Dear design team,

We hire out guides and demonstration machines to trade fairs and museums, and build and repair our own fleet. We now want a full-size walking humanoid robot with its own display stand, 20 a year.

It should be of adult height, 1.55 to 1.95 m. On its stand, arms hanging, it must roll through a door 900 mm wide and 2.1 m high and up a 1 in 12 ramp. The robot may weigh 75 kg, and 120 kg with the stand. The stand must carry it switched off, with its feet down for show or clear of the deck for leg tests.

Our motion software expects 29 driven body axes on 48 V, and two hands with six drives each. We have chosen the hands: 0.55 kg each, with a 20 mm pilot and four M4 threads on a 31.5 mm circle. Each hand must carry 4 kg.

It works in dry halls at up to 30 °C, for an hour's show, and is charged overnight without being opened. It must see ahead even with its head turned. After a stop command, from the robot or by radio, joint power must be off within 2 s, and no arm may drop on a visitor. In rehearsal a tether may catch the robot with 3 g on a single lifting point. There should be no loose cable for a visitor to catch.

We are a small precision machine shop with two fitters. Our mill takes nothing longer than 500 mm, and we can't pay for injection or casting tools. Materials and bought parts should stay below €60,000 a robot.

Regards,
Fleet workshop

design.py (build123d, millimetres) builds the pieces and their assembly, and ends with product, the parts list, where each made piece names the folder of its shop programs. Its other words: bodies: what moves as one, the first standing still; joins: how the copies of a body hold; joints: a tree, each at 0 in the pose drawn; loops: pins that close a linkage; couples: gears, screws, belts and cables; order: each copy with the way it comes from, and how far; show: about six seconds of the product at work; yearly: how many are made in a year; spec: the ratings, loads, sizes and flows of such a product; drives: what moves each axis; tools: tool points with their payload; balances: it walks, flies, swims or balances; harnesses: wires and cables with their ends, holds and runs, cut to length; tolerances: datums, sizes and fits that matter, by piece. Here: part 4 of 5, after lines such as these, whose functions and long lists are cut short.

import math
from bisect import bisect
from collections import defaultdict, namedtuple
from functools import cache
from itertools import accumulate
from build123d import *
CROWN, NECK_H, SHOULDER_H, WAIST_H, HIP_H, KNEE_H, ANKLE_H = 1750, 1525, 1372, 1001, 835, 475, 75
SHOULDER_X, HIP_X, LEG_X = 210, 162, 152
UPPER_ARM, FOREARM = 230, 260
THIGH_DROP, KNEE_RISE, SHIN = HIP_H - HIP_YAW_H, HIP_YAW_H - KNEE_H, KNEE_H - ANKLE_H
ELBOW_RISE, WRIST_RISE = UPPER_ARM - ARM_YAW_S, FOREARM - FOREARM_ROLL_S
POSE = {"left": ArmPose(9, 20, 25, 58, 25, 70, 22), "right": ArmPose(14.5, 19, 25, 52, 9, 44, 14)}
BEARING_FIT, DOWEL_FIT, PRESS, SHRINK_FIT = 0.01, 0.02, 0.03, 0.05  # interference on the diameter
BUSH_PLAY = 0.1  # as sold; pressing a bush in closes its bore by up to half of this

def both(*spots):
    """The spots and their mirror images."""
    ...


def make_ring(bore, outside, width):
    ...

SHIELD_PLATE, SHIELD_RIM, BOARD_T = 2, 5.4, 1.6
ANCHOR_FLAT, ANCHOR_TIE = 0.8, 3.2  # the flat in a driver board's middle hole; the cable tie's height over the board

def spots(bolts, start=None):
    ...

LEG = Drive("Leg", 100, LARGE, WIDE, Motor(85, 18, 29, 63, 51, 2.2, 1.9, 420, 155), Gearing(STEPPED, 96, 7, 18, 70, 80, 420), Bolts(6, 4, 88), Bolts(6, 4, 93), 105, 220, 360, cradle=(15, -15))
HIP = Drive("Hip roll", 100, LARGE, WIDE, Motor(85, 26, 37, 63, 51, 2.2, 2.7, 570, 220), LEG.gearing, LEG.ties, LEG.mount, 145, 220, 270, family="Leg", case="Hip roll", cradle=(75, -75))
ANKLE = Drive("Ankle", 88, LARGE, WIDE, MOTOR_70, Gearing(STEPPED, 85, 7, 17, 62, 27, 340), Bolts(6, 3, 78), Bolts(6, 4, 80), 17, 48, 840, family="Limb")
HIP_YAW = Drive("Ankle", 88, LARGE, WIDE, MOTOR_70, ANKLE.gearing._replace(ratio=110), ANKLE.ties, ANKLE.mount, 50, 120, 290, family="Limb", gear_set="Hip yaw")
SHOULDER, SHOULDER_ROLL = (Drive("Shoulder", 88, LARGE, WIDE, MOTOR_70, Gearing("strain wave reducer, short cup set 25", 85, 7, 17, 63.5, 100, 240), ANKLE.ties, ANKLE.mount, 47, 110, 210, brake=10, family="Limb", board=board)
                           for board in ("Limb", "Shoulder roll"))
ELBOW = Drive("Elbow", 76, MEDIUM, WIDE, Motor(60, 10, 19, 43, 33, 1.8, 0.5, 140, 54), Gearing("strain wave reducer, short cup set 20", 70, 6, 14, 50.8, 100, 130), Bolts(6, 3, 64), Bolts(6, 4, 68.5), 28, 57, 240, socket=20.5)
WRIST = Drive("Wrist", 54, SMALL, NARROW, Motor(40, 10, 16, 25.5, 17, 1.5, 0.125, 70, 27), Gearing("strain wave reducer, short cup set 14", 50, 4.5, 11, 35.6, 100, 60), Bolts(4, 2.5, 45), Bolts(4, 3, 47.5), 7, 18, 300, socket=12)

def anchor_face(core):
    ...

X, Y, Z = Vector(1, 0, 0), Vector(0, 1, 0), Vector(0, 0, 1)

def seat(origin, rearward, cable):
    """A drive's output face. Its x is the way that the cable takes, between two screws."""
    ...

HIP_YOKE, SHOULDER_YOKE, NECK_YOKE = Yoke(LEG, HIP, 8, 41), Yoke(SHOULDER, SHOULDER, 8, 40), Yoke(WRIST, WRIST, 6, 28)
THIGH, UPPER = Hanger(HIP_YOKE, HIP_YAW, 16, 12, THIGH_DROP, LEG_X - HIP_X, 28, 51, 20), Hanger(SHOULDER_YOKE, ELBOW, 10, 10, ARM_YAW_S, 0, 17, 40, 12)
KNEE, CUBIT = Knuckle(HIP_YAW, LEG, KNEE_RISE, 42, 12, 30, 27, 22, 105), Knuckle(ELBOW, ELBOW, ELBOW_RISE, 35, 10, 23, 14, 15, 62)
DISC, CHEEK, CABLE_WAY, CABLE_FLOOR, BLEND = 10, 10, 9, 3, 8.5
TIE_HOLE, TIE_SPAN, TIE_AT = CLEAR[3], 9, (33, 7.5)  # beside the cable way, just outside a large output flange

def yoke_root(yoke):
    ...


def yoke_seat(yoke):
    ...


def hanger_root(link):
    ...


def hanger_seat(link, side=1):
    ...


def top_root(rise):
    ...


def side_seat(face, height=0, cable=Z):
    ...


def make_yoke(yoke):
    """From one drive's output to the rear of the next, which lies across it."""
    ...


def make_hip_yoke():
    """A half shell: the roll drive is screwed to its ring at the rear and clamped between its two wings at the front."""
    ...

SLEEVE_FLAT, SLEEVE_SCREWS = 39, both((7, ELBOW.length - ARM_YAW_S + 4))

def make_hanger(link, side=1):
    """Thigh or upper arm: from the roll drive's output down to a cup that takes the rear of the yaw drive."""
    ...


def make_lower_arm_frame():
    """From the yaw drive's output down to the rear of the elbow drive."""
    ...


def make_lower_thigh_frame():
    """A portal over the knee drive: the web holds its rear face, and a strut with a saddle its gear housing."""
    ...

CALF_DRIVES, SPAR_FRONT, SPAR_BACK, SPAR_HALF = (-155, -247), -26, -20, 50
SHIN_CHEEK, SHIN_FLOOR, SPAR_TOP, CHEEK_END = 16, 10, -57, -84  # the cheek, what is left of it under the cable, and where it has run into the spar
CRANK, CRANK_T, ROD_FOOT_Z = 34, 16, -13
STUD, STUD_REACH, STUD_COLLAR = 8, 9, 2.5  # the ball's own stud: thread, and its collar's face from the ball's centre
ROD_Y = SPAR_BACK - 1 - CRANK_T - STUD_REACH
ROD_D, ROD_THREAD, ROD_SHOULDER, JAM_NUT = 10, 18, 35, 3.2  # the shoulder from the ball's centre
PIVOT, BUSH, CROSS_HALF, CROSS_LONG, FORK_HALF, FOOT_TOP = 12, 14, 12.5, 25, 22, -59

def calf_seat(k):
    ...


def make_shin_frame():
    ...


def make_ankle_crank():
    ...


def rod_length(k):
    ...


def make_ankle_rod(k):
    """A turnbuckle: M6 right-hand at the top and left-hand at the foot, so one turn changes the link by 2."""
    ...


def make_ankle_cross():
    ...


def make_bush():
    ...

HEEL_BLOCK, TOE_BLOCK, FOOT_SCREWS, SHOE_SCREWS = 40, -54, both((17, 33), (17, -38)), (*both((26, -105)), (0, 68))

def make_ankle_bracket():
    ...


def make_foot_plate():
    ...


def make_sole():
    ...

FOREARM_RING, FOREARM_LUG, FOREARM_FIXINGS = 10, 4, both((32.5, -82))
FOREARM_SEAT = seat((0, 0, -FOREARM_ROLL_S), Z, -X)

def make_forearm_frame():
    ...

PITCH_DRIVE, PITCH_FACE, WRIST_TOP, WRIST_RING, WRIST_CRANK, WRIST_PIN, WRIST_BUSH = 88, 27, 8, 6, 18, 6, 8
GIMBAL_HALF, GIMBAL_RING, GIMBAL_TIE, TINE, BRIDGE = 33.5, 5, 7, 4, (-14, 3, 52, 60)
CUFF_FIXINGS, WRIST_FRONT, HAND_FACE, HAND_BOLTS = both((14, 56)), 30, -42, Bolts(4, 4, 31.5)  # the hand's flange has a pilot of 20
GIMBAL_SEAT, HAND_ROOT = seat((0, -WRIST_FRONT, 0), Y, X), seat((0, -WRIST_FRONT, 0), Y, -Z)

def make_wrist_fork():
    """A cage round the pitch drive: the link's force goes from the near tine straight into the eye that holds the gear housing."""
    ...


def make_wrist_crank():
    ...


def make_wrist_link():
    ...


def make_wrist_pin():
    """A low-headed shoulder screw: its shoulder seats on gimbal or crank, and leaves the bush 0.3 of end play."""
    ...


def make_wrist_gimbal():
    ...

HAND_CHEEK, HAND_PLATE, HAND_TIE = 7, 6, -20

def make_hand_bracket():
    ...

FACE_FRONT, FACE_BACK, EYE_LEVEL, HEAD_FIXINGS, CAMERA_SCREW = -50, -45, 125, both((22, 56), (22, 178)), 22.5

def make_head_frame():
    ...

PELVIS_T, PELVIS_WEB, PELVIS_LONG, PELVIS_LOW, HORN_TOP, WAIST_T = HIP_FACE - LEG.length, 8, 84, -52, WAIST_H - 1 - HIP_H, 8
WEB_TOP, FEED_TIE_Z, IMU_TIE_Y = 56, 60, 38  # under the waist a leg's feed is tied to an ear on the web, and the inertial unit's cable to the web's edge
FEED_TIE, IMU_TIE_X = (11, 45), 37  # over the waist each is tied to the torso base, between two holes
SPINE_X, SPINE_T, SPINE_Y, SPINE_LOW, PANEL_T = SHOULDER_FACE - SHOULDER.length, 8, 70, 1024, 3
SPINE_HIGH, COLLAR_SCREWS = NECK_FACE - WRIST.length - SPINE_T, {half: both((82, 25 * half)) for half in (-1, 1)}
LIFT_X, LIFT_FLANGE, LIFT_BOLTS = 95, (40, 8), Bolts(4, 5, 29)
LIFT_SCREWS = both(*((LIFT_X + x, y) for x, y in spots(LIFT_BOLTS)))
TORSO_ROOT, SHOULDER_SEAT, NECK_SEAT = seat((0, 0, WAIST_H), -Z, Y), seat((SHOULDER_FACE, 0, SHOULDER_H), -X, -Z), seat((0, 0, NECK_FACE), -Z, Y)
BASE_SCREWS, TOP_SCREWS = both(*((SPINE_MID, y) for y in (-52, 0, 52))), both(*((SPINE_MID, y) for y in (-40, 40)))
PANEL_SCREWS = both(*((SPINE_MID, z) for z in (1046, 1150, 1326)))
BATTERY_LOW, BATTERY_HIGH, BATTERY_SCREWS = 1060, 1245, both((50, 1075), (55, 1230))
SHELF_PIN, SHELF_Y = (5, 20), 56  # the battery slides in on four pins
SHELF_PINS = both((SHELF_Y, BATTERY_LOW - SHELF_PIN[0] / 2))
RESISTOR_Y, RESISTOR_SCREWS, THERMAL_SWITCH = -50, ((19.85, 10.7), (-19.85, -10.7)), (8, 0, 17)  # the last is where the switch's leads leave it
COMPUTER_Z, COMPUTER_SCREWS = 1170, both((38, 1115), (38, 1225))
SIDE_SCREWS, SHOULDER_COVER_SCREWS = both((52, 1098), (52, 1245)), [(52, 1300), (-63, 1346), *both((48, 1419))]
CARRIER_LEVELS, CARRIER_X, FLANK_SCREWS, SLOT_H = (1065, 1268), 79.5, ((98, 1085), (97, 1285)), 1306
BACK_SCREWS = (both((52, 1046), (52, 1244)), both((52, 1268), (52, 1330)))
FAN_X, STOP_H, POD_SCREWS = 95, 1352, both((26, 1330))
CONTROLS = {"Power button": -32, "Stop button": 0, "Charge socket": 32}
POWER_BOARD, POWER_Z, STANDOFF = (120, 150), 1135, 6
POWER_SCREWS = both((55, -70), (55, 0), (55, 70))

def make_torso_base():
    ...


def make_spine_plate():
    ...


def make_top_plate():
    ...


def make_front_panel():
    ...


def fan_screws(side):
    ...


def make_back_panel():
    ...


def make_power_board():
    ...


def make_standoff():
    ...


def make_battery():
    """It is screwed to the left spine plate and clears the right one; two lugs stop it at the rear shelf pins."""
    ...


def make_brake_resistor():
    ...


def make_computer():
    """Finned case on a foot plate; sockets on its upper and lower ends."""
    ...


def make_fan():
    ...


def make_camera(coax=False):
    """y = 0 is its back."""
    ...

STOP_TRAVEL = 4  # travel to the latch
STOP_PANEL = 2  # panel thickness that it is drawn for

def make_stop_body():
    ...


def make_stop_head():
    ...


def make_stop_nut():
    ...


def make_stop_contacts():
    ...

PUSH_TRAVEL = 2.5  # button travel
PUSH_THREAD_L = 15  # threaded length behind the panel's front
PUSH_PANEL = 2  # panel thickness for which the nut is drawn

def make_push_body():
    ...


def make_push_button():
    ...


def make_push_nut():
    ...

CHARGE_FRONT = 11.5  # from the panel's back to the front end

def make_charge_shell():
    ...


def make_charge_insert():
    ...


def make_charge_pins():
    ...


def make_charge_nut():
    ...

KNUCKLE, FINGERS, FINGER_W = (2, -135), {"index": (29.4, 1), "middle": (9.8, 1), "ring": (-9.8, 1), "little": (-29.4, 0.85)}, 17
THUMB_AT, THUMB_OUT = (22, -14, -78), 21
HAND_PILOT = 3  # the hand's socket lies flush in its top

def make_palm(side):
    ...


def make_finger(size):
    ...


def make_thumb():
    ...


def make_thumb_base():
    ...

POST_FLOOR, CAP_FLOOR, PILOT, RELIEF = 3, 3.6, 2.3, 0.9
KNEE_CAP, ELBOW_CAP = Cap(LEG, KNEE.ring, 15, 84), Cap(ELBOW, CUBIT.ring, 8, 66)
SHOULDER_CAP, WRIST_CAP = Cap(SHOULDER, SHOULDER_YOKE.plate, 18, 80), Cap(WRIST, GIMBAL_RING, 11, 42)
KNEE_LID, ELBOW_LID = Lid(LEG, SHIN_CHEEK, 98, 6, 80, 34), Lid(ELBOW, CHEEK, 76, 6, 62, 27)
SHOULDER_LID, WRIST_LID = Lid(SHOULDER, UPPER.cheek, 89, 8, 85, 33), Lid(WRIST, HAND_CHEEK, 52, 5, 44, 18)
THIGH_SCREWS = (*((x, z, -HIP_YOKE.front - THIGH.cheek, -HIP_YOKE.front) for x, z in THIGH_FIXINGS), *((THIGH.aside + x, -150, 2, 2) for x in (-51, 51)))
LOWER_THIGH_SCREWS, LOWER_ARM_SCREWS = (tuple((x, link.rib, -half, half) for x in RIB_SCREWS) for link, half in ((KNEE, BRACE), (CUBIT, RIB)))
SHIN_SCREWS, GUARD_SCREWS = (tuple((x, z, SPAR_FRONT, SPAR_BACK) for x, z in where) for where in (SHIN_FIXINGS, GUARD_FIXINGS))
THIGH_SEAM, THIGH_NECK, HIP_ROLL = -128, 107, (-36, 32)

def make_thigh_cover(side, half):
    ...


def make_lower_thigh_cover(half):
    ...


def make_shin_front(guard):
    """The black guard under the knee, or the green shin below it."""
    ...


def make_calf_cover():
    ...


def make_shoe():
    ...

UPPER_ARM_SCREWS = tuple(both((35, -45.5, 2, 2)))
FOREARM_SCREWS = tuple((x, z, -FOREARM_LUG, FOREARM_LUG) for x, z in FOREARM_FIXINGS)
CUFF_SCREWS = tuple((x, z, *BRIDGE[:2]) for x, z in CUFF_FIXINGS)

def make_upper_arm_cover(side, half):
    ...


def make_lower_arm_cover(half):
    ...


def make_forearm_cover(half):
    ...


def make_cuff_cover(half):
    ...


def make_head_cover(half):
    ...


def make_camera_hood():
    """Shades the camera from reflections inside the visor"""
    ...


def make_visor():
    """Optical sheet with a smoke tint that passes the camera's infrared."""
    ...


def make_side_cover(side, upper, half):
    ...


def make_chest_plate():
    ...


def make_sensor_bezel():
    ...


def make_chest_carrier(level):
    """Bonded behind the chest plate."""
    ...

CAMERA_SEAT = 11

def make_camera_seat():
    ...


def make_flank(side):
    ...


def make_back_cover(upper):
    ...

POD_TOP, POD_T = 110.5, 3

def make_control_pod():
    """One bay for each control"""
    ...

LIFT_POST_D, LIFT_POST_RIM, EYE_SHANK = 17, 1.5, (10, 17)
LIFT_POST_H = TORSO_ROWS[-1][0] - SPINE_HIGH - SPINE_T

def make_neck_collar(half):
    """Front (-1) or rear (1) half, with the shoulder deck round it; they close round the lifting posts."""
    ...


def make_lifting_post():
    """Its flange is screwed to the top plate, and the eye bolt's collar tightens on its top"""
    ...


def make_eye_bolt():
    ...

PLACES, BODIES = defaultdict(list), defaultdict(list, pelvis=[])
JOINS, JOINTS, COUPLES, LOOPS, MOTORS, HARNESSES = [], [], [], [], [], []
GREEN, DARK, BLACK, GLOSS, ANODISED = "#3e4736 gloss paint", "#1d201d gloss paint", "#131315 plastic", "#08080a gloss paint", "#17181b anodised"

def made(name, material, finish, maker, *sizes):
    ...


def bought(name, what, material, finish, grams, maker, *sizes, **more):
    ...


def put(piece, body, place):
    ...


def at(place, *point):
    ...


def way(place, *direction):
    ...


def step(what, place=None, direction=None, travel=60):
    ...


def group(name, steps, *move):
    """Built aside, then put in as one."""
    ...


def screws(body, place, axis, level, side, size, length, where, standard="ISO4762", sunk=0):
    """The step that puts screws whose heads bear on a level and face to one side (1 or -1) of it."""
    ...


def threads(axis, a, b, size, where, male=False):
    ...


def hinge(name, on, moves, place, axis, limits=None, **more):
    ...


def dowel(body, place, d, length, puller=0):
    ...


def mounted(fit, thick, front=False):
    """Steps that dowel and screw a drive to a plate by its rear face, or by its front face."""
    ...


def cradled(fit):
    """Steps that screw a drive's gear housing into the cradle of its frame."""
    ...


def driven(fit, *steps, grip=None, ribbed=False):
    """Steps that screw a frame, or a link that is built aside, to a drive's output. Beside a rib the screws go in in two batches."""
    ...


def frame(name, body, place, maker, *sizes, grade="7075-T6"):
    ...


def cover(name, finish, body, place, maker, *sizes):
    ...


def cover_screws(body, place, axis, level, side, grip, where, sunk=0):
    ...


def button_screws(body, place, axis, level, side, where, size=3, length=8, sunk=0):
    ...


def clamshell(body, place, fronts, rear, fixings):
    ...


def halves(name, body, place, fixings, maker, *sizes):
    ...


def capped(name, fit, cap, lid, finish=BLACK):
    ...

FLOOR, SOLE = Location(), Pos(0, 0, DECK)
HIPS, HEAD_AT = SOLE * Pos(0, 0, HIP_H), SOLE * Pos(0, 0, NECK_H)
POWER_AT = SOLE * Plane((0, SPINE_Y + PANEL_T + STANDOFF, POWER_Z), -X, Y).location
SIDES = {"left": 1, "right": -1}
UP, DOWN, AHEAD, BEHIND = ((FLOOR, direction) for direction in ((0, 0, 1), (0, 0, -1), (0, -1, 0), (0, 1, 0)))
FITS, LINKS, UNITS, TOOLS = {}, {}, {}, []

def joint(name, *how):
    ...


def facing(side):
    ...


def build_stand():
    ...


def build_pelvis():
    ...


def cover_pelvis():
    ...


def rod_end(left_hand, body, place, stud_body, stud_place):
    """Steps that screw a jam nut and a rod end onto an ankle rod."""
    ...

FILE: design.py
def build_ankle(word, knee):
    """The foot hangs on a cross; two drives in the calf work it through cranks and rods."""
    shin, cross_body, foot, ankle = word + " shin", word + " ankle cross", word + " foot", knee * Pos(0, 0, -SHIN)
    spar = LINKS[shin + " frame"] = frame("Shin frame", shin, knee, make_shin_frame)
    cross = put(made("Ankle cross", "aluminium 7075-T6", ANODISED, make_ankle_cross), cross_body, ankle)
    bracket = frame("Ankle bracket", foot, ankle, make_ankle_bracket)
    bushing = [step(cross)]
    for out in (X * CROSS_HALF, -X * CROSS_HALF, Y * CROSS_LONG, -Y * CROSS_LONG):
        bush = put(bought("Ankle bush", "flanged composite bush 12 x 14 x 12", "bronze", "bronze", 5, make_bush), cross_body, ankle * Plane(out, z_dir=out).location)
        JOINS.append([bush, cross, "press"])
        bushing.append(step(bush, ankle, out))
    pivots = ((shin, Pos(-20, 0, 0) * Rot(0, 90, 0), 40), (foot, Pos(0, TOE_BLOCK, 0) * Rot(-90, 0, 0), 40), (foot, Pos(0, HEEL_BLOCK, 0) * Rot(90, 0, 0), 28))
    pins = [dowel(body, ankle * end, PIVOT, length, puller=6) for body, end, length in pivots]
    JOINS.extend([pin, host, "press"] for pin, host in zip(pins, (spar, bracket, bracket)))
    axes, lifted = (word + " ankle pitch", word + " ankle roll"), {word + " knee": 50}
    hinge(axes[0], shin, cross_body, ankle, (-1, 0, 0), (-20, 35), after=lifted)
    hinge(axes[1], cross_body, foot, ankle, (0, 1, 0), (-20, 20), after=lifted)
    steps, linking = [step(spar)], [step(bracket), *group(cross_body, bushing, *UP), step(pins[1], *AHEAD), step(pins[2], *BEHIND)]
    for k, (level, side) in enumerate((("upper", 1), ("lower", -1))):
        name, rod_body = f"{word} {level} ankle crank", f"{word} {level} ankle rod"
        gain = 2 * (-ROD_Y / CRANK, 1)[k]  # both drives work each axis, through levers that change with the angle; one is named for each
        works = {"joint": axes[k], "with": axes[1 - k], "rated": round(gain * ANKLE.rated), "peak": round(gain * ANKLE.peak), "speed": round(2 * ANKLE.speed / gain)}
        root = seat(calf_seat(k).origin, Y, X * side)
        fit = joint(name, ANKLE, (knee, calf_seat(k)), (knee, root), shin, name, None, -side, works)
        top, low = knee * Pos(side * CRANK, ROD_Y, CALF_DRIVES[k]), ankle * Pos(side * CRANK, ROD_Y, ROD_FOOT_Z) * Rot(0, 180, 90)
        rod = put(made(f"{level.title()} ankle rod", "stainless steel 303", "steel", make_ankle_rod, k), rod_body, top * Pos(0, 0, -ROD_SHOULDER - rod_length(k)))
        ends = [*rod_end(False, rod_body, top, name, top), *rod_end(True, rod_body, low, foot, Pos(low.position) * Rot(0, 0, 90 * side))]
        JOINTS.append({"name": rod_body, "type": "ball", "on": name, "moves": rod_body, "at": at(top), "axis": [0, 0, 1]})
        LOOPS.append({"between": [rod_body, foot], "type": "ball", "at": at(low), "axis": [1, 0, 0]})
        steps += [*mounted(fit, SPAR_BACK - SPAR_FRONT, front=True), *driven(fit, step(frame("Ankle crank", name, fit.root, make_ankle_crank)))]
        linking += group(rod_body, [step(rod), *ends], FLOOR, (side, 0, 0))
    # The cross slides up into the fork and back, as a spanner on their collars turns the two upper ball studs into the cranks
    steps += [{"group": word + " ankle linkage", "steps": linking}, {"put": [f"@{word} ankle linkage"], "path": [[0, -STUD - 2, 0], [0, 0, -70]]}, step(pins[0], FLOOR, (1, 0, 0))]
    plate = frame("Foot plate", foot, ankle, make_foot_plate)
    sole = put(made("Sole", "rubber", "black rubber", make_sole), foot, ankle * Pos(0, 0, -ANKLE_H))
    JOINS.append([sole, plate, "glue"])
    shoe = [step(plate), step(cover("Shoe", GLOSS, foot, ankle, make_shoe), *UP), cover_screws(foot, ankle, "z", FOOT_TOP - 3.5, -1, 3.5, SHOE_SCREWS)]
    return [*steps, *group(foot, shoe, *DOWN, 100), screws(foot, ankle, "z", FOOT_TOP - 3.5, -1, 6, 16, FOOT_SCREWS), step(sole, *DOWN)]

def build_leg(word, side):
    hip, thigh, lower, shin = (f"{word} {link}" for link in ("hip", "thigh", "lower thigh", "shin"))
    top, knee = HIPS * Pos(side * HIP_X, 0, 0), SOLE * Pos(side * LEG_X, 0, KNEE_H)
    roll = joint(word + " hip roll", HIP, (LINKS[hip], yoke_seat(HIP_YOKE)), (top, hanger_root(THIGH)), hip, thigh, HIP_ROLL, side)
    yaw = joint(word + " hip yaw", HIP_YAW, (top, hanger_seat(THIGH, side)), (knee, top_root(KNEE.rise)), thigh, lower, (-45, 45), side)
    bend = joint(word + " knee", LEG, (knee, side_seat(KNEE.face)), (knee, side_seat(KNEE.face, cable=-Z)), lower, shin, (-5, 120))
    LINKS[hip + " frame"], LINKS[lower + " frame"] = frame("Hip yoke", hip, LINKS[hip], make_hip_yoke), frame("Lower thigh frame", lower, knee, make_lower_thigh_frame)
    LINKS[thigh + " frame"] = frame(f"{word.title()} thigh frame", thigh, top, make_hanger, THIGH, side)
    shin_fronts = [cover("Knee guard", BLACK, shin, knee, make_shin_front, True), cover("Shin cover", GREEN, shin, knee, make_shin_front, False)]
    return [*driven(FITS[word + " hip pitch"], step(LINKS[hip + " frame"])), *mounted(roll, HIP_YOKE.plate), *cradled(roll), *driven(roll, step(LINKS[thigh + " frame"]), *mounted(yaw, THIGH.ring)),
            *driven(yaw, step(LINKS[lower + " frame"]), grip=DISC, ribbed=True), *mounted(bend, KNEE.ring), *cradled(bend), *driven(bend, *build_ankle(word, knee)), *capped("Knee", bend, KNEE_CAP, KNEE_LID, GLOSS),
            *halves("Lower thigh", lower, knee, LOWER_THIGH_SCREWS, make_lower_thigh_cover), *halves(f"{word.title()} thigh", thigh, top, [(side * x, *rest) for x, *rest in THIGH_SCREWS], make_thigh_cover, side),
            *clamshell(shin, knee, shin_fronts, cover("Calf cover", GREEN, shin, knee, make_calf_cover), SHIN_SCREWS + GUARD_SCREWS)]


def build_torso():
    def plate(name, maker, place=SOLE, grade="6061-T6"):
        return frame(name, "torso", place, maker, grade=grade)

    UNITS["torso base"] = plate("Torso base", make_torso_base, grade="7075-T6")
    skeleton, fittings = [step(UNITS["torso base"])], []
    back, front = SPINE_Y + PANEL_T, -SPINE_Y - PANEL_T
    for (word, side), task in zip(SIDES.items(), ("Motion", "Perception")):
        place, LINKS[word + " shoulder"] = SOLE * facing(side), SOLE * Pos(side * SHOULDER_X, 0, SHOULDER_H) * Rot(0, 90 - 90 * side, 0)
        pitch = joint(word + " shoulder pitch", SHOULDER, (place, SHOULDER_SEAT), (LINKS[word + " shoulder"], yoke_root(SHOULDER_YOKE)), "torso", word + " shoulder", (-60, 170), side)
        UNITS[word + " spine"] = plate("Spine plate", make_spine_plate, place)
        shelf = [dowel("torso", place * Pos(SPINE_X, *spot) * Rot(0, -90, 0), *SHELF_PIN) for spot in SHELF_PINS]
        JOINS.extend([pin, UNITS[word + " spine"], "press"] for pin in shelf)
        skeleton += group(word + " spine", [step(UNITS[word + " spine"]), step(shelf, place, (-1, 0, 0)), *mounted(pitch, SPINE_T)], *UP)
        UNITS[task] = put(bought(task + " computer", f"embedded {task.lower()} computer with heat sink, Wi-Fi and stub aerial, 12 V 20 W", "aluminium", ANODISED, 380, make_computer), "torso", place * Pos(SPINE_X, 0, COMPUTER_Z))
        UNITS[word + " fan"] = put(bought("Fan", "fan 40 x 10, 12 V 1 W", "PBT", BLACK, 14, make_fan), "torso", SOLE * Pos(side * FAN_X, back, COMPUTER_Z))
        fittings += [step(UNITS[task], place, (1, 0, 0)), screws("torso", place, "x", SPINE_X + 2, 1, 3, 8, COMPUTER_SCREWS),
                     step(UNITS[word + " fan"], *BEHIND), button_screws("torso", SOLE, "y", back + 10, 1, fan_screws(side), 3, 14)]
    LINKS["neck"] = HEAD_AT * Plane((0, 0, 0), Z, Y).location
    yaw = joint("neck yaw", WRIST, (SOLE, NECK_SEAT), (LINKS["neck"], yoke_root(NECK_YOKE)), "torso", "neck", (-70, 70), -1)
    skeleton.append(screws("torso", SOLE, "z", SPINE_LOW - 10, -1, 5, 20, BASE_SCREWS))
    resistor_at = SOLE * Pos(0, RESISTOR_Y, SPINE_LOW)
    what = "wire-wound braking resistor in an aluminium case, size 50, 4.7 ohms, 500 J a pulse, with thermal switch (opens at 90 C) and leads"
    UNITS["resistor"] = put(bought("Brake resistor", what, "aluminium", "aluminium", 34, make_brake_resistor), "torso", resistor_at)
    skeleton += [step(UNITS["resistor"], *UP), screws("torso", resistor_at, "z", 2, 1, 3, 8, RESISTOR_SCREWS)]
    inserts = threads("x", SPINE_X - SPINE_T, SPINE_X - SPINE_T - 10, 5, BATTERY_SCREWS)
    UNITS["battery"] = put(bought("Battery", "lithium-ion battery pack 13S4P, 48 V 18 Ah, 45 A (100 A for 5 s), with protection board, thermistors, 50 A fuse, remote on/off input and one-way charge port", "cells in a PC V0 case", BLACK, 4600, make_battery, threads=inserts), "torso", SOLE)
    standoff = bought("Standoff", "hexagon standoff M3 x 6, male and female", "brass", "brass", 1.3, make_standoff, threads=threads("z", 0, -5, 3, [(0, 0)], True) + threads("z", STANDOFF, 1, 3, [(0, 0)]))
    UNITS["back panel"] = plate("Back panel", make_back_panel, grade="5052-H32")
    UNITS["power"] = put(made("Power board", "FR4", "green", make_power_board), "torso", POWER_AT)
    UNITS["chest camera"] = put(depth_camera("Depth camera", "USB"), "torso", SOLE * Pos(0, front - CAMERA_SEAT, SLOT_H))
    sensing = [step(plate("Front panel", make_front_panel, grade="5052-H32")), step(cover("Camera seat", BLACK, "torso", SOLE * Pos(0, front, SLOT_H), make_camera_seat), *AHEAD),
               step(UNITS["chest camera"], *AHEAD), screws("torso", SOLE, "y", -SPINE_Y, 1, 3, 18, both((CAMERA_SCREW, SLOT_H)))]
    UNITS["top plate"] = plate("Top plate", make_top_plate, grade="7075-T6")
    top = [step(UNITS["top plate"]), *mounted(yaw, SPINE_T),
           step([frame("Lifting post", "torso", SOLE * Pos(x, 0, SPINE_HIGH + SPINE_T), make_lifting_post) for x in (LIFT_X, -LIFT_X)], *UP),
           screws("torso", SOLE, "z", SPINE_HIGH + SPINE_T + LIFT_FLANGE[1], 1, LIFT_BOLTS.size, 16, LIFT_SCREWS)]
    return [*driven(FITS["waist"], *skeleton), *group("top plate", top, *UP), screws("torso", SOLE, "z", SPINE_HIGH + SPINE_T, 1, 5, 16, TOP_SCREWS),
            step(UNITS["battery"], *BEHIND, 150), screws("torso", SOLE, "x", SPINE_X, 1, 5, 16, BATTERY_SCREWS),
            *group("front panel", sensing, *AHEAD), button_screws("torso", SOLE, "y", front, -1, PANEL_SCREWS, 4, 10),
            step(UNITS["back panel"], *BEHIND), button_screws("torso", SOLE, "y", back, 1, PANEL_SCREWS, 4, 10), *fittings,
            step([put(standoff, "torso", POWER_AT * Pos(x, y, -STANDOFF)) for x, y in POWER_SCREWS], *BEHIND), step(UNITS["power"], *BEHIND), button_screws("torso", POWER_AT, "z", BOARD_T, 1, POWER_SCREWS, 3, 6),
            *group("controls", build_controls(), *BEHIND), button_screws("torso", SOLE, "y", back + POD_T, 1, POD_SCREWS, 3, 6)]


def build_controls():
    def piece(unit, name, material, finish, grams, maker, level=0, thread=(), travel=0):
        more = {"threads": [{"male": name != "nut", "d": 16, "pitch": 1, "from": [0, 0, thread[0]], "to": [0, 0, thread[1]]}]} if thread else {}
        name, place = bought(f"{unit} {name}", sold_as[unit], material, finish, grams, maker, **more), SOLE * Pos(CONTROLS[unit], POD_TOP + level, STOP_H) * Rot(-90, 0, 0)
        UNITS[name] = put(name, unit.lower() if travel else "torso", place)
        if travel:
            JOINTS.append({"name": unit.lower(), "type": "slide", "on": "torso", "moves": unit.lower(), "at": at(place), "axis": [0, -1, 0], "range": [0, travel], "holds_by": [UNITS[name], UNITS[unit + " body"]]})
        return UNITS[name]

    power, stop, charge = CONTROLS
    sold_as = {power: "panel push button 16 mm, latching, flush, 3 A", stop: "emergency stop button 16 mm, 30 mm head, twist release, 2 NC", charge: "GX aviation connector, 16 mm panel socket, 2 pins, 125 V, 7 A"}
    JOINS.extend([f"{charge} insert-1", f"{charge} {name}-1", "glue"] for name in ("shell", "pins"))  # the socket comes with its pins moulded in and its insert fixed
    return [step(cover("Control pod", BLACK, "torso", SOLE, make_control_pod)),
            step([piece(power, "body", "stainless steel 304", "steel", 13.7, make_push_body, 0, (0, -PUSH_THREAD_L)), piece(power, "cap", "stainless steel 304", "steel", 2.3, make_push_button, travel=PUSH_TRAVEL)], *BEHIND),
            step(piece(power, "nut", "nickel brass", "nickel", 2.4, make_push_nut, PUSH_PANEL - POD_T, (-2, -5)), *AHEAD),
            step([piece(stop, "body", "PA6", BLACK, 5, make_stop_body, 0, (-9.5, -0.5)), piece(stop, "head", "PA6", "#c0281e plastic", 6, make_stop_head, travel=STOP_TRAVEL)], *BEHIND),
            step(piece(stop, "nut", "PA6", "grey plastic", 1.5, make_stop_nut, STOP_PANEL - POD_T, (-5.9, -2)), *AHEAD), step(piece(stop, "contacts", "PA6", "grey plastic", 5, make_stop_contacts), *AHEAD),
            step([piece(charge, "shell", "zinc alloy, nickel plated", "nickel", 9.6, make_charge_shell, -POD_T, (0, CHARGE_FRONT)), piece(charge, "insert", "phenolic", BLACK, 1.2, make_charge_insert, -POD_T),
                  piece(charge, "pins", "brass, silver plated", "brass", 0.9, make_charge_pins, -POD_T)], *AHEAD),
            step(piece(charge, "nut", "brass, nickel plated", "nickel", 1.4, make_charge_nut, -2, (2, 4)), *BEHIND)]


def depth_camera(name, sold_with, coax=False):
    return bought(name, f"stereo depth camera 90 x 25 x 25, {sold_with}, 5 V 2 W", "aluminium", GLOSS, 72, make_camera, coax, threads=threads("y", 0, -6, 3, both((CAMERA_SCREW, 0))))


def side_covers(upper, half):
    """The lower front pair goes on from the side, before the arms; the others slide on from ahead or behind, with the arms in place."""
    name, where = ("shoulder", SHOULDER_COVER_SCREWS) if upper else ("side", SIDE_SCREWS)
    steps = []
    for word, side in SIDES.items():
        piece = cover(f"{word.title()} {name} {'rear' if half > 0 else 'front'} cover", GREEN, "torso", SOLE, make_side_cover, side, upper, half)
        steps += [step(piece, FLOOR, (0, half, 0) if upper or half > 0 else (side, 0, 0), 130), button_screws("torso", SOLE, "x", side * (SPINE_X + POST_FLOOR), side, where[half < 0::2], sunk=65)]
    return steps


def cover_torso():
    chest = put(made("Chest plate", "ABS", GREEN, make_chest_plate), "torso", SOLE)
    backing = [cover("Sensor bezel", GREEN, "torso", SOLE, make_sensor_bezel), *(cover(f"{word} chest carrier", BLACK, "torso", SOLE, make_chest_carrier, z) for word, z in zip(("Lower", "Upper"), CARRIER_LEVELS))]
    JOINS.extend([piece, chest, "glue"] for piece in backing)
    steps = [*side_covers(1, -1), *group("chest", [step(chest), step(backing, *BEHIND)], *AHEAD),
             step([cover(f"{word.title()} flank", GLOSS, "torso", SOLE, make_flank, side) for word, side in SIDES.items()], *AHEAD),
             cover_screws("torso", SOLE, "y", -SPINE_Y, 1, PANEL_T, both(*FLANK_SCREWS, *((CARRIER_X, z) for z in CARRIER_LEVELS)), 3 * SPINE_Y), *side_covers(0, 1), *side_covers(1, 1)]
    for upper, word in enumerate(("Lower", "Upper")):
        steps += [step(cover(f"{word} back cover", GREEN, "torso", SOLE, make_back_cover, upper), *BEHIND), button_screws("torso", SOLE, "y", SPINE_Y + PANEL_T + POST_FLOOR, 1, BACK_SCREWS[upper], 3, 6, sunk=45)]
    return steps


def build_hand(word, side, wrist):
    pose, body, place = POSE[word], word + " hand", wrist * Pos(0, 0, HAND_FACE)
    what = "five-finger robot hand with six servo actuators, 48 V, CAN, 50 N grip"
    palm = UNITS[body] = put(bought(f"{word.title()} palm", what, "aluminium and PA6", BLACK, 370, make_palm, side, threads=threads("z", 0, -8, 4, spots(HAND_BOLTS))), body, place)
    parts = [palm]

    def digit(name, piece, on, host, where, axis, limits):
        parts.append(put(piece, name, where))
        hinge(name, on, name, where, axis, limits)
        MOTORS.append({"joint": name, "by": [host, parts[-1]], "rated": 0.8, "peak": 1.2, "speed": 200})

    for name, (x, size) in FINGERS.items():
        piece = bought("Finger" if size == 1 else "Little finger", what, "aluminium and PA6", BLACK, 28 * size, make_finger, size)
        digit(f"{word} {name} finger", piece, body, palm, place * Pos(side * x, *KNUCKLE) * Rot(-pose.curl, 0, 0), (-1, 0, 0), (-10 - pose.curl, 80 - pose.curl))
    base = place * Pos(side * THUMB_AT[0], *THUMB_AT[1:]) * Rot(0, 0, side * (90 - pose.oppose))
    digit(word + " thumb base", bought("Thumb base", what, "aluminium", BLACK, 20, make_thumb_base), body, palm, base, (0, 0, -side), (10 - pose.oppose, 85 - pose.oppose))
    digit(word + " thumb", bought("Thumb", what, "aluminium and PA6", BLACK, 45, make_thumb), word + " thumb base", parts[-1], base * Pos(0, -THUMB_OUT, 0) * Rot(-pose.thumb, 0, 0), (-1, 0, 0), (-pose.thumb, 60 - pose.thumb))
    TOOLS.append({"on": palm, "at": at(place, 0, -25, -110), "payload_kg": 4})
    return [step(parts, place, (0, 0, -1)), screws(body, wrist, "z", HAND_FACE + HAND_PLATE, 1, 4, 12, spots(HAND_BOLTS))]


def build_wrist(word, side, elbow):
    """The yaw drive hangs in a gimbal, which the pitch drive rocks through a parallel link."""
    forearm, cuff, gimbal_body, crank_body, link_body, hand = (f"{word} {name}" for name in ("forearm", "cuff", "gimbal", "wrist crank", "wrist link", "hand"))
    twist, wrist = POSE[word].twist, elbow * Pos(0, 0, -FOREARM) * Rot(0, 0, -side * POSE[word].twist)
    roll = joint(word + " forearm roll", WRIST, (elbow, FOREARM_SEAT), (wrist, top_root(WRIST_RISE)), forearm, cuff, (-twist, 180 - twist), -side)
    pitch = joint(crank_body, WRIST, (wrist, side_seat(PITCH_FACE, PITCH_DRIVE)), (wrist, side_seat(PITCH_FACE, PITCH_DRIVE, Y)), cuff, crank_body, None, 1, {"joint": word + " wrist pitch"})
    yaw = joint(word + " wrist yaw", WRIST, (wrist, GIMBAL_SEAT), (wrist, HAND_ROOT), gimbal_body, hand, (-45, 45))
    fork, gimbal = frame("Wrist fork", cuff, wrist, make_wrist_fork), frame("Wrist gimbal", gimbal_body, wrist, make_wrist_gimbal)
    crank, bracket = frame("Wrist crank", crank_body, pitch.root, make_wrist_crank), frame("Hand bracket", hand, wrist, make_hand_bracket)
    link = frame("Wrist link", link_body, wrist * Plane((-GIMBAL_HALF - 0.2, WRIST_CRANK, 0), Z, -X).location, make_wrist_link)
    LINKS.update({cuff: wrist, cuff + " frame": fork, gimbal_body + " frame": gimbal, hand + " frame": bracket})
    hinge(word + " wrist pitch", cuff, gimbal_body, wrist, (1, 0, 0), (-45, 45))
    hinge(link_body, crank_body, link_body, wrist * Pos(-GIMBAL_HALF - 2, WRIST_CRANK, PITCH_DRIVE), (1, 0, 0))
    LOOPS.append({"between": [link_body, gimbal_body], "at": at(wrist, -GIMBAL_HALF - 2, WRIST_CRANK, 0), "axis": way(wrist, 1, 0, 0)})
    pinning, bushing = [], {fork: [step(fork)], link: [step(link)]}
    lining = bought("Wrist bush", "wrapped composite bush 6 x 8 x 4", "bronze", "bronze", 0.7, make_ring, WRIST_PIN + BUSH_PLAY, WRIST_BUSH + SHRINK_FIT, TINE)
    for body, end, y, z in ((gimbal_body, 1, 0, 0), (gimbal_body, -1, 0, 0), (gimbal_body, -1, WRIST_CRANK, 0), (crank_body, -1, WRIST_CRANK, PITCH_DRIVE)):
        eye, eye_body = (link, link_body) if y else (fork, cuff)
        bush = put(lining, eye_body, wrist * Pos(end * (GIMBAL_HALF + 0.2), y, z) * Rot(0, 90 * end, 0))
        pin = put(made("Wrist pin", "alloy steel 42CrMo4", "blackened steel", make_wrist_pin), body, wrist * Pos(end * (GIMBAL_HALF + TINE + 0.3), y, z) * Rot(0, 90 * end, 0))
        JOINS.append([bush, eye, "press"])
        bushing[eye].append(step(bush, wrist, (end, 0, 0), 20))
        pinning.append(step(pin, wrist, (end, 0, 0), 20))
    return roll, [*driven(roll, *bushing[fork], grip=WRIST_TOP), *mounted(pitch, WRIST_RING), *driven(pitch, step(crank)), *group(gimbal_body, [step(gimbal), *mounted(yaw, GIMBAL_RING)], wrist, (0, 0, -1)),
                  *group(link_body, bushing[link], wrist, (-1, 0, 0), 20), *pinning, *driven(yaw, step(bracket), *build_hand(word, side, wrist)),
                  *capped("Wrist", yaw, WRIST_CAP, WRIST_LID, GLOSS), *halves("Cuff", cuff, wrist, CUFF_SCREWS, make_cuff_cover)]


def build_arm(word, side):
    pose = POSE[word]
    yoke, upper, lower, forearm = (f"{word} {link}" for link in ("shoulder", "upper arm", "lower arm", "forearm"))
    top = SOLE * Pos(side * SHOULDER_X, 0, SHOULDER_H) * Rot(0, -side * pose.roll, 0)
    above = top * Pos(0, 0, -UPPER_ARM) * Rot(0, 0, -side * pose.yaw)
    below = above * Rot(-pose.elbow, 0, 0)
    roll = joint(word + " shoulder roll", SHOULDER_ROLL, (LINKS[yoke], yoke_seat(SHOULDER_YOKE)), (top, hanger_root(UPPER)), yoke, upper, (-10 - pose.roll, 140 - pose.roll), -side)
    yaw = joint(word + " arm yaw", ELBOW, (top, hanger_seat(UPPER)), (above, top_root(CUBIT.rise)), upper, lower, (-90 - pose.yaw, 90 - pose.yaw), -side)
    bend = joint(word + " elbow", ELBOW, (above, side_seat(CUBIT.face)), (below, side_seat(CUBIT.face, cable=-Z)), lower, forearm, (-pose.elbow, 130 - pose.elbow), -1)
    twist, wrist_steps = build_wrist(word, side, below)
    LINKS.update({yoke + " frame": frame("Shoulder yoke", yoke, LINKS[yoke], make_yoke, SHOULDER_YOKE), upper + " frame": frame("Upper arm frame", upper, top, make_hanger, UPPER),
                  lower + " frame": frame("Lower arm frame", lower, above, make_lower_arm_frame), forearm + " frame": frame("Forearm frame", forearm, below, make_forearm_frame)})
    arm = [step(LINKS[upper + " frame"]), *mounted(yaw, UPPER.ring),
           *driven(yaw, step(LINKS[lower + " frame"]), grip=DISC), *mounted(bend, CUBIT.ring), *driven(bend, step(LINKS[forearm + " frame"]), *mounted(twist, FOREARM_RING)), *wrist_steps,
           *capped("Elbow", bend, ELBOW_CAP, ELBOW_LID, DARK), *halves("Lower arm", lower, above, LOWER_ARM_SCREWS, make_lower_arm_cover),
           *halves("Forearm", forearm, below, FOREARM_SCREWS, make_forearm_cover)]
    return [*driven(FITS[word + " shoulder pitch"], step(LINKS[yoke + " frame"])), *mounted(roll, SHOULDER_YOKE.plate), *driven(roll, *arm), *capped("Shoulder", roll, SHOULDER_CAP, SHOULDER_LID),
            *halves(f"{word.title()} upper arm", upper, top, UPPER_ARM_SCREWS, make_upper_arm_cover, side), button_screws(upper, top, "y", SLEEVE_FLAT + POST_FLOOR, 1, SLEEVE_SCREWS)]


def build_head():
    pitch = joint("neck pitch", WRIST, (LINKS["neck"], yoke_seat(NECK_YOKE)), (HEAD_AT, side_seat(NECK_YOKE.front)), "neck", "head", (-30, 40))
    LINKS["neck frame"], LINKS["head frame"] = frame("Neck yoke", "neck", LINKS["neck"], make_yoke, NECK_YOKE), frame("Head frame", "head", HEAD_AT, make_head_frame)
    UNITS["head camera"] = put(depth_camera("Head camera", "GMSL2 data and supply on one micro coax", True), "head", HEAD_AT * Pos(0, FACE_FRONT, EYE_LEVEL))
    what = "forged lifting eye bolt M10 x 17, grade 8, rated 250 kg at 10 degrees off its axis"  # one eye holds the heaviest robot allowed, with full hands, when a tether catches it at 3 g
    eye = bought("Eye bolt", what, "alloy steel", "zinc steel", 110, make_eye_bolt, threads=threads("z", 0, -EYE_SHANK[1], EYE_SHANK[0], [(0, 0)], True))
    face, visor = cover("Face cover", GREEN, "head", HEAD_AT, make_head_cover, -1), put(made("Visor", "PC", "#0a0608 gloss plastic", make_visor), "head", HEAD_AT)
    hood = cover("Camera hood", BLACK, "head", HEAD_AT, make_camera_hood)
    JOINS.extend(([visor, face, "glue"], [hood, UNITS["head camera"], "glue"]))
    return [*driven(FITS["neck yaw"], step(LINKS["neck frame"])), *mounted(pitch, NECK_YOKE.plate),
            *driven(pitch, step(LINKS["head frame"]), step(UNITS["head camera"], *AHEAD), screws("head", HEAD_AT, "y", FACE_BACK, 1, 3, 10, both((CAMERA_SCREW, EYE_LEVEL))), step(hood, *AHEAD)),
            *(step(cover(f"{word} collar", DARK, "torso", SOLE, make_neck_collar, half), FLOOR, (0, half, 0), 120) for word, half in (("Front", -1), ("Rear", 1))),
            button_screws("torso", SOLE, "z", SPINE_HIGH + SPINE_T + POST_FLOOR, 1, [*COLLAR_SCREWS[-1], *COLLAR_SCREWS[1]], sunk=LIFT_POST_H),
            step([put(eye, "torso", foot * Pos(0, 0, LIFT_POST_H + LIFT_POST_RIM)) for foot in PLACES["Lifting post"]], *UP), {"group": "face", "steps": [step(face), step(visor, *AHEAD, 100)]},
            *clamshell("head", HEAD_AT, ["@face"], cover("Head rear cover", GREEN, "head", HEAD_AT, make_head_cover, 1), [(x, z, FACE_FRONT, FACE_BACK) for x, z in HEAD_FIXINGS])]


ORDER = [*build_stand(), *build_pelvis(), *build_leg("right", -1), *build_leg("left", 1), *build_torso(), *cover_pelvis(), *build_head(),
         *side_covers(0, -1), *build_arm("left", 1), *build_arm("right", -1), *cover_torso()]


# ---------------------------------------------------------------- Wiring
# Battery (48 V, 18 Ah): the power button switches its output through its own protection board; a 54.6 V, 5 A charger feeds it through the charge socket.
# 48 V, 40 A (90 A for 2 s): battery with its 50 A fuse > XT90 > power board: two DC relays in series > blade fuses of 20 A a leg, 10 A an arm and 5 A for the brake resistor, and 2 A for the neck.
# Drawn from the bus at most: hip pitch, hip roll, knee and waist 18 A (rated torque at full speed, or peak torque at half); hip yaw, ankle and shoulder 6 A; arm yaw and elbow 4.5 A; wrist and neck 1.4 A.
# No fuse is larger than the plugs and wires behind it. A leg has two 10 A contacts and two AWG16 wires a pole; its fuse passes the 27 A that a recovery step takes for half a second.
# An arm has 10 A as far as the shoulder roll's driver. A slow 5 A fuse there guards the 6 A of arm yaw and elbow, and a 3 A fuse on the elbow's driver the forearm's 3 A.
# The motion computer keeps the lasting sum of the drives behind each fuse within its rating.
# Braking: above 57 V a chopper on the power board switches the resistor on the torso base across the bus (690 W). A driver that is cut off from it shorts its windings at 59 V.
# A chopper that stays on blows the resistor's fuse; a slow overload opens its thermal switch, which lies in the feed of both stop channels and drops both relays.
# 12 V, 5 A: step-down converter on the power board, ahead of the relays > both computers; through 1.5 A > both fans, the relay coils, the chopper's gate and the supervisor.
# Stop: each of the button's two contacts holds one relay, and the supervisor feeds both only while its radio hears the operator's hand-held stop.
# The supervisor reports a stop on the neck's CAN branch; the robot crouches and lowers its load, and after 1.5 s a timer in each channel opens its relay whatever the computers do.
# The precharge has a relay of its own, in the second channel. At each start the supervisor closes the relays in turn, measures behind each, and finds a welded one.
# After a stop the shoulders are braked, and no drive moves until the motion computer enables it. A shoulder's driver chops 48 V to its brake's 24.
# 5 V: from the computers to the cameras and the inertial unit; the head camera's coax and its plug pass the neck's bores. Orders come by Wi-Fi.
# Each joint has its driver board, with the leads of motor, thermistor and brake soldered in and both encoders' sensors on it. One cable of 48 V and CAN FD enters at J1;
# the next leaves J2 through the joint's own bore, in fine-stranded torsion wire. The waist is the first on the left leg's branch; a hand, with its six drivers inside, is the last on its arm's.
# Each CAN branch has 120 ohms on the power board and at its far end: in the hand, or on the last driver, whose solder jumper is closed.
SINGLE, TWIN, FUSED = ((1,), (2,), (3,), (4,)), ((1, 2), (3, 4), (5,), (6,)), ((7,), (4,), (5,), (6,))  # a plug's pins for +48V, GND, CANH and CANL
FUSED_FEED, OUTLET_FUSES = "+48V_FUSED", {SHOULDER_ROLL: (5, TWIN), ELBOW: (3, FUSED)}  # the amps of a driver's own fuse, and the outlet's pins behind it
Branch = namedtuple("Branch", "ref plug pins x edge fuse amps")  # its socket on the upper (1) or lower (-1) edge of the power board; amps in hard, lasting work
BRANCHES = {"left leg": Branch("J2", "VH", TWIN, -14, -1, 20, 15), "right leg": Branch("J3", "VH", TWIN, 14, -1, 20, 15), "left arm": Branch("J4", "VH", SINGLE, -41, 1, 10, 3.5),
            "right arm": Branch("J5", "VH", SINGLE, 41.5, 1, 10, 3.5), "neck": Branch("J6", "PH", SINGLE, 17, 1, 2, 1)}
Gauge = namedtuple("Gauge", "power signal amps bundle")
HEAVY, ARM_FEED, SHOULDER_LINK, LIGHT = Gauge(16, 22, 20, 5.2), Gauge(16, 22, 10, 4), Gauge(20, 22, 10, 3.8), Gauge(22, 22, 5, 3.4)
FINE, NECK_FEED = Gauge(24, 26, 3, 2.2), Gauge(24, 26, 2, 2.2)
IMU_CABLE = 3.3
PLUG_TOP = {"Leg": 16.5, "Limb": 16.5, "Elbow": 9.8, "Wrist": 8.2}
FREE_LENGTHS = {"left leg": [60, 175, 55], "right leg": [60, 175, 110], "hip pitch": [115], "hip roll": [42, 125, 90], "hip yaw": [42, 140, 100], "knee": [42, 195, 115],
                "upper ankle crank": [42, 135, 125, 78], "lower ankle crank": [105], "left arm": [30, 98, 108], "right arm": [30, 98, 82], "shoulder roll": [42, 125, 82], "arm yaw": [42, 125, 66],
                "elbow": [34, 150, 70], "forearm roll": [35, 105, 70], "wrist crank": [24, 80, 60], "wrist yaw": [55, 50, 69], "hand": [24, 110, 24],
                "battery": [82], "brake resistor": [92, 85], "thermal switch": [95, 105], "stop button": [30, 144], "power button": [132], "charge socket": [142],
                "motion computer": [95], "perception computer": [95], "fan": [45], "joint buses": [30, 135], "network": [105, 105],
                "chest camera": [150], "inertial unit": [120, 190, 75], "neck": [30, 93, 130], "neck pitch": [24, 80, 56], "head camera": [130, 130, 125, 135, 140]}


def tie(on, place, point, along, **more):
    return {"tie": on, "at": at(place, *point), "along": way(place, *along), **more}


def taped(on, place, point, along):
    return {"by": "tape", "on": on, "at": at(place, *point), "along": way(place, *along)}


def up_the_back(x):
    return taped(UNITS["back panel"], SOLE, (x, SPINE_Y + PANEL_T + 1.8, 1239), Z)


def socket(unit, plug, place, point, out, row, **more):
    return {"on": UNITS[unit], "by": plug, "at": at(place, *point), "out": way(place, *out), "row": way(place, *row), **more}


def harness(name, after, start, stops, end, twisted=True, **contents):
    """One run between two ends, led along points and holds."""
    lengths, holds = iter(FREE_LENGTHS.get(name) or FREE_LENGTHS[name.split(" ", 1)[1]]), {}
    via = ["a", next(lengths)]
    for stop in stops:
        if isinstance(stop, dict):
            holds[f"hold{len(holds) + 1}"] = stop
        via += [f"hold{len(holds)}", next(lengths)] if isinstance(stop, dict) else [stop]
    HARNESSES.append({"name": name.capitalize(), "after": after, "ends": {"a": start, "b": end}, "holds": holds, "runs": [{"via": [*via, "b"], "cover": "twisted"} if twisted and "wires" in contents else [*via, "b"]], **contents})


def wires(*cores):
    return [[net, f"a.{k}", f"b.{k}", f"AWG{size} {colour} PTFE flex", amps] for k, (net, size, colour, amps) in enumerate(cores, 1)]


def bus(gauge, start=TWIN, end=TWIN, branch=None, fused=False):
    feed, high, low = (f"{net}>" for net in (f"+48V_{branch.ref[1]}", f"CAN{branch.ref[1]}H", f"CAN{branch.ref[1]}L")) if branch else (f"{FUSED_FEED}>" * fused, "", "")
    cores = ((feed + "+48V", gauge.power, "red", gauge.amps), ("GND", gauge.power, "black", gauge.amps), (high + "CANH", gauge.signal, "yellow", 0.05), (low + "CANL", gauge.signal, "green", 0.05))
    return [[net, f"a.{a}", f"b.{b}", f"AWG{size} {colour} PTFE flex", amps / min(map(len, ends))] for (net, size, colour, amps), *ends in zip(cores, start, end) for a, b in zip(*ends)]


def pins_of(d):
    return SINGLE if d is WRIST else TWIN


def inlet(fit, level):
    """Points over a drive's rear face, coming in at a level above it."""
    d = fit.drive
    return [at(fit.place, d.motor.outside / 2 - 1, 0, d.length + level), at(fit.place, d.socket / 3, 0.7 * d.socket, d.length + PLUG_TOP[d.family] + 4.5)]


def bore(fit):
    return [at(fit.place, 0, 0, level) for level in (fit.drive.length + 4, fit.drive.z_board - 3, fit.drive.z_shield - 6, fit.drive.z_wall, fit.drive.z_gearing - 3, fit.drive.output.thick - 1)]


def outlet(fit, gauge, **when):
    """From the outlet in a loop to the tie on the drive's anchor, so that no twist reaches the plug, and on through the bore."""
    d = fit.drive
    anchored = tie(fit.anchor, fit.place, (0, anchor_face(d.core) - gauge.bundle / 2, d.z_board + BOARD_T + ANCHOR_TIE), -Z, **when)
    return [at(fit.place, 0, -0.5 * d.socket, d.length + PLUG_TOP[d.family] + 6), anchored, *bore(fit)[2:]]


def plug(fit, ref):
    """The inlet's housing goes on after the crimped wires have been threaded through the joint before it."""
    return {"board": fit.board, "ref": ref, "after": fit.group, "fitted_in_place": ref == "J1", "keyed": "the outlet's lead is tied too short to reach the inlet, and both have the same pin order"}


def link(first, second, gauge, stops, level):
    a, b = FITS[first], FITS[second]
    start = FUSED if (a.drive, b.drive) == (ELBOW, WRIST) else pins_of(a.drive)
    cores = bus(gauge, start, pins_of(b.drive), fused=start in OUTLET_FUSES.get(a.drive, ()))
    harness(second, b.group, plug(a, "J2"), [*outlet(a, gauge, after=a.group), *stops, *inlet(b, level)], plug(b, "J1"), wires=cores)

def through_yoke(first, second, gauge, plate, tied=TIE_AT[0], aside=0):
    a, b = FITS[first], FITS[second]
    depth, yoke = plate / 2 + 1.5, LINKS[a.moves + " frame"]
    link(first, second, gauge, [at(a.root, 9, aside, -depth), tie(yoke, a.root, (tied, aside, -depth), (1, 0, 0), after=yoke), at(b.place, b.drive.radius, 0, b.drive.length + 5.2)], 5.5)


def through_cheek(first, second, gauge, tied, window, level, *more, depth=5):
    a = FITS[first]
    link(first, second, gauge, [at(a.root, 9, 0, -max(6, depth - 2)), tie(LINKS[a.moves + " frame"], a.root, (tied, 0, -depth), X), at(a.root, window, 0, 2), *more], level)


def through_knuckle(first, second, gauge, knuckle):
    a, b = FITS[first], FITS[second]
    link(first, second, gauge, [at(a.root, 3, 0, -DISC), at(a.root, knuckle.web - 2, 0, -DISC - 1 - knuckle.window / 3),
                                tie(LINKS[a.moves + " frame"], b.place, (knuckle.rib - 8, 0, b.drive.length + 4.9), (-1, 0, 0))], 5.5)


def branch(name, first, gauge, *stops, after=None):
    out = BRANCHES[name]
    start = {"board": UNITS["power"], "ref": out.ref, "after": UNITS["power"], "fitted_in_place": out.edge < 0, "keyed": "each lead reaches its own socket only"}
    harness(name, after or UNITS["power"], start, stops, plug(FITS[first], "J1"), wires=bus(gauge, out.pins, pins_of(FITS[first].drive), out))


def torso(*points):
    return [at(SOLE, *point) for point in points]


def down_the_waist(x, y):
    return torso(*((x, y, WAIST_H - level) for level in (4, 45, LEG.length)))


def wire_leg(word, side):
    pitch, roll, yaw, knee, upper, lower = (f"{word} {name}" for name in ("hip pitch", "hip roll", "hip yaw", "knee", "upper ankle crank", "lower ankle crank"))
    hip, waist, radius = FITS[pitch], FITS["waist"], HEAVY.bundle / 2
    to_waist = [*torso((12 * side, 74, 1036)), tie(UNITS["torso base"], SOLE, (FEED_TIE[0] * side, FEED_TIE[1], SPINE_LOW + radius), -Y), *torso((6 * side, 12, SPINE_LOW)),
                *down_the_waist(2.7 * side, 1.6), tie(UNITS[word + " pelvis"], HIPS, ((PELVIS_T - PELVIS_WEB - radius) * side, 0, FEED_TIE_Z), -Z)]
    to_hip = [at(hip.place, 0, LEG.socket + 9, LEG.length + PLUG_TOP["Leg"] + 5)]
    if side > 0:
        branch("left leg", "waist", HEAVY, *to_waist, at(HIPS, 5, -LEG.socket / 2, FEED_TIE_Z - 15), after="@torso link")
        harness(pitch, "@waist", plug(waist, "J2"), to_hip, plug(hip, "J1"), wires=bus(HEAVY))
    else:
        branch("right leg", pitch, HEAVY, *to_waist, *to_hip, after="@torso link")
    through_yoke(pitch, roll, HEAVY, HIP_YOKE.plate)
    through_cheek(roll, yaw, HEAVY, 40, 62, 30)
    through_knuckle(yaw, knee, HEAVY, KNEE)
    through_cheek(knee, upper, HEAVY, 40, 80, 12, at(FITS[upper].place, 62, -14, 42), taped(FITS[upper].housing, FITS[upper].place, (ANKLE.radius + 2, -4, ANKLE.length - 8), Z), depth=SHIN_FLOOR + radius)
    harness(lower, FITS[lower].group, plug(FITS[upper], "J2"), [at(FITS[upper].place, x, 3 - ANKLE.socket, ANKLE.length + PLUG_TOP["Limb"] + 5) for x in (-12, -80)], plug(FITS[lower], "J1"), wires=bus(HEAVY))


def wire_arm(word, side):
    pitch, roll, yaw, elbow, twist, nod, wave = (f"{word} {name}" for name in ("shoulder pitch", "shoulder roll", "arm yaw", "elbow", "forearm roll", "wrist crank", "wrist yaw"))
    on_spine = taped(UNITS[word + " spine"], SOLE, ((SPINE_X - SPINE_T - 1.8) * side, 42, 1320), Z - Y)
    branch(word + " arm", pitch, ARM_FEED, up_the_back(38 * side), *torso((40 * side, 60, 1275)), on_spine, *torso((42 * side, 5 - 18 * side, 1355)))
    through_yoke(pitch, roll, SHOULDER_LINK, SHOULDER_YOKE.plate)
    through_cheek(roll, yaw, LIGHT, TIE_AT[0], 49, 14)
    through_knuckle(yaw, elbow, LIGHT, CUBIT)
    through_cheek(elbow, twist, FINE, 30, 52, 20, depth=8)
    through_yoke(twist, nod, FINE, WRIST_TOP, WRIST.length - PITCH_FACE - 12)
    wrist, hand = LINKS[word + " cuff"], FITS[wave]
    by_the_pivot = tie(LINKS[word + " gimbal frame"], wrist, (30.2, GIMBAL_TIE, 8.4), Y)
    on_the_tine = tie(LINKS[word + " cuff frame"], wrist, (GIMBAL_HALF + TINE / 2, 5, 42), -Z)
    harness(wave, f"@{word} gimbal", plug(FITS[nod], "J2"), [at(wrist, 39, 14, 78), at(wrist, 36, 10, 60), on_the_tine, at(wrist, 30.7, -3, 20), by_the_pivot,
                                                             at(wrist, 31, 26, 9.5), at(wrist, 31, 32, 3), *inlet(hand, 8)], plug(hand, "J1"), wires=bus(FINE, SINGLE, SINGLE))
    # The hand's lead is plugged in on the bench, where its socket lies open in the bracket, and is threaded through the yaw drive as the bracket goes on
    bracket = LINKS[word + " hand frame"]
    on_the_plate = tie(bracket, wrist, (0, HAND_TIE, HAND_FACE + HAND_PLATE + FINE.bundle / 2), Y, after=bracket)
    harness(word + " hand", f"@{word} hand link", {**plug(hand, "J2"), "after": f"@{word} hand link", "fitted_in_place": True},
            [*outlet(hand, FINE), at(hand.root, 5, 0, -3), at(hand.root, 16, 0, -CABLE_FLOOR - FINE.bundle / 2), at(hand.root, 30.5, 0, -1), on_the_plate],
            socket(word + " hand", "JST EH 4", wrist, (0, 0, HAND_FACE + HAND_PILOT), Z, X, after=UNITS[word + " hand"]), wires=bus(FINE, SINGLE, SINGLE))
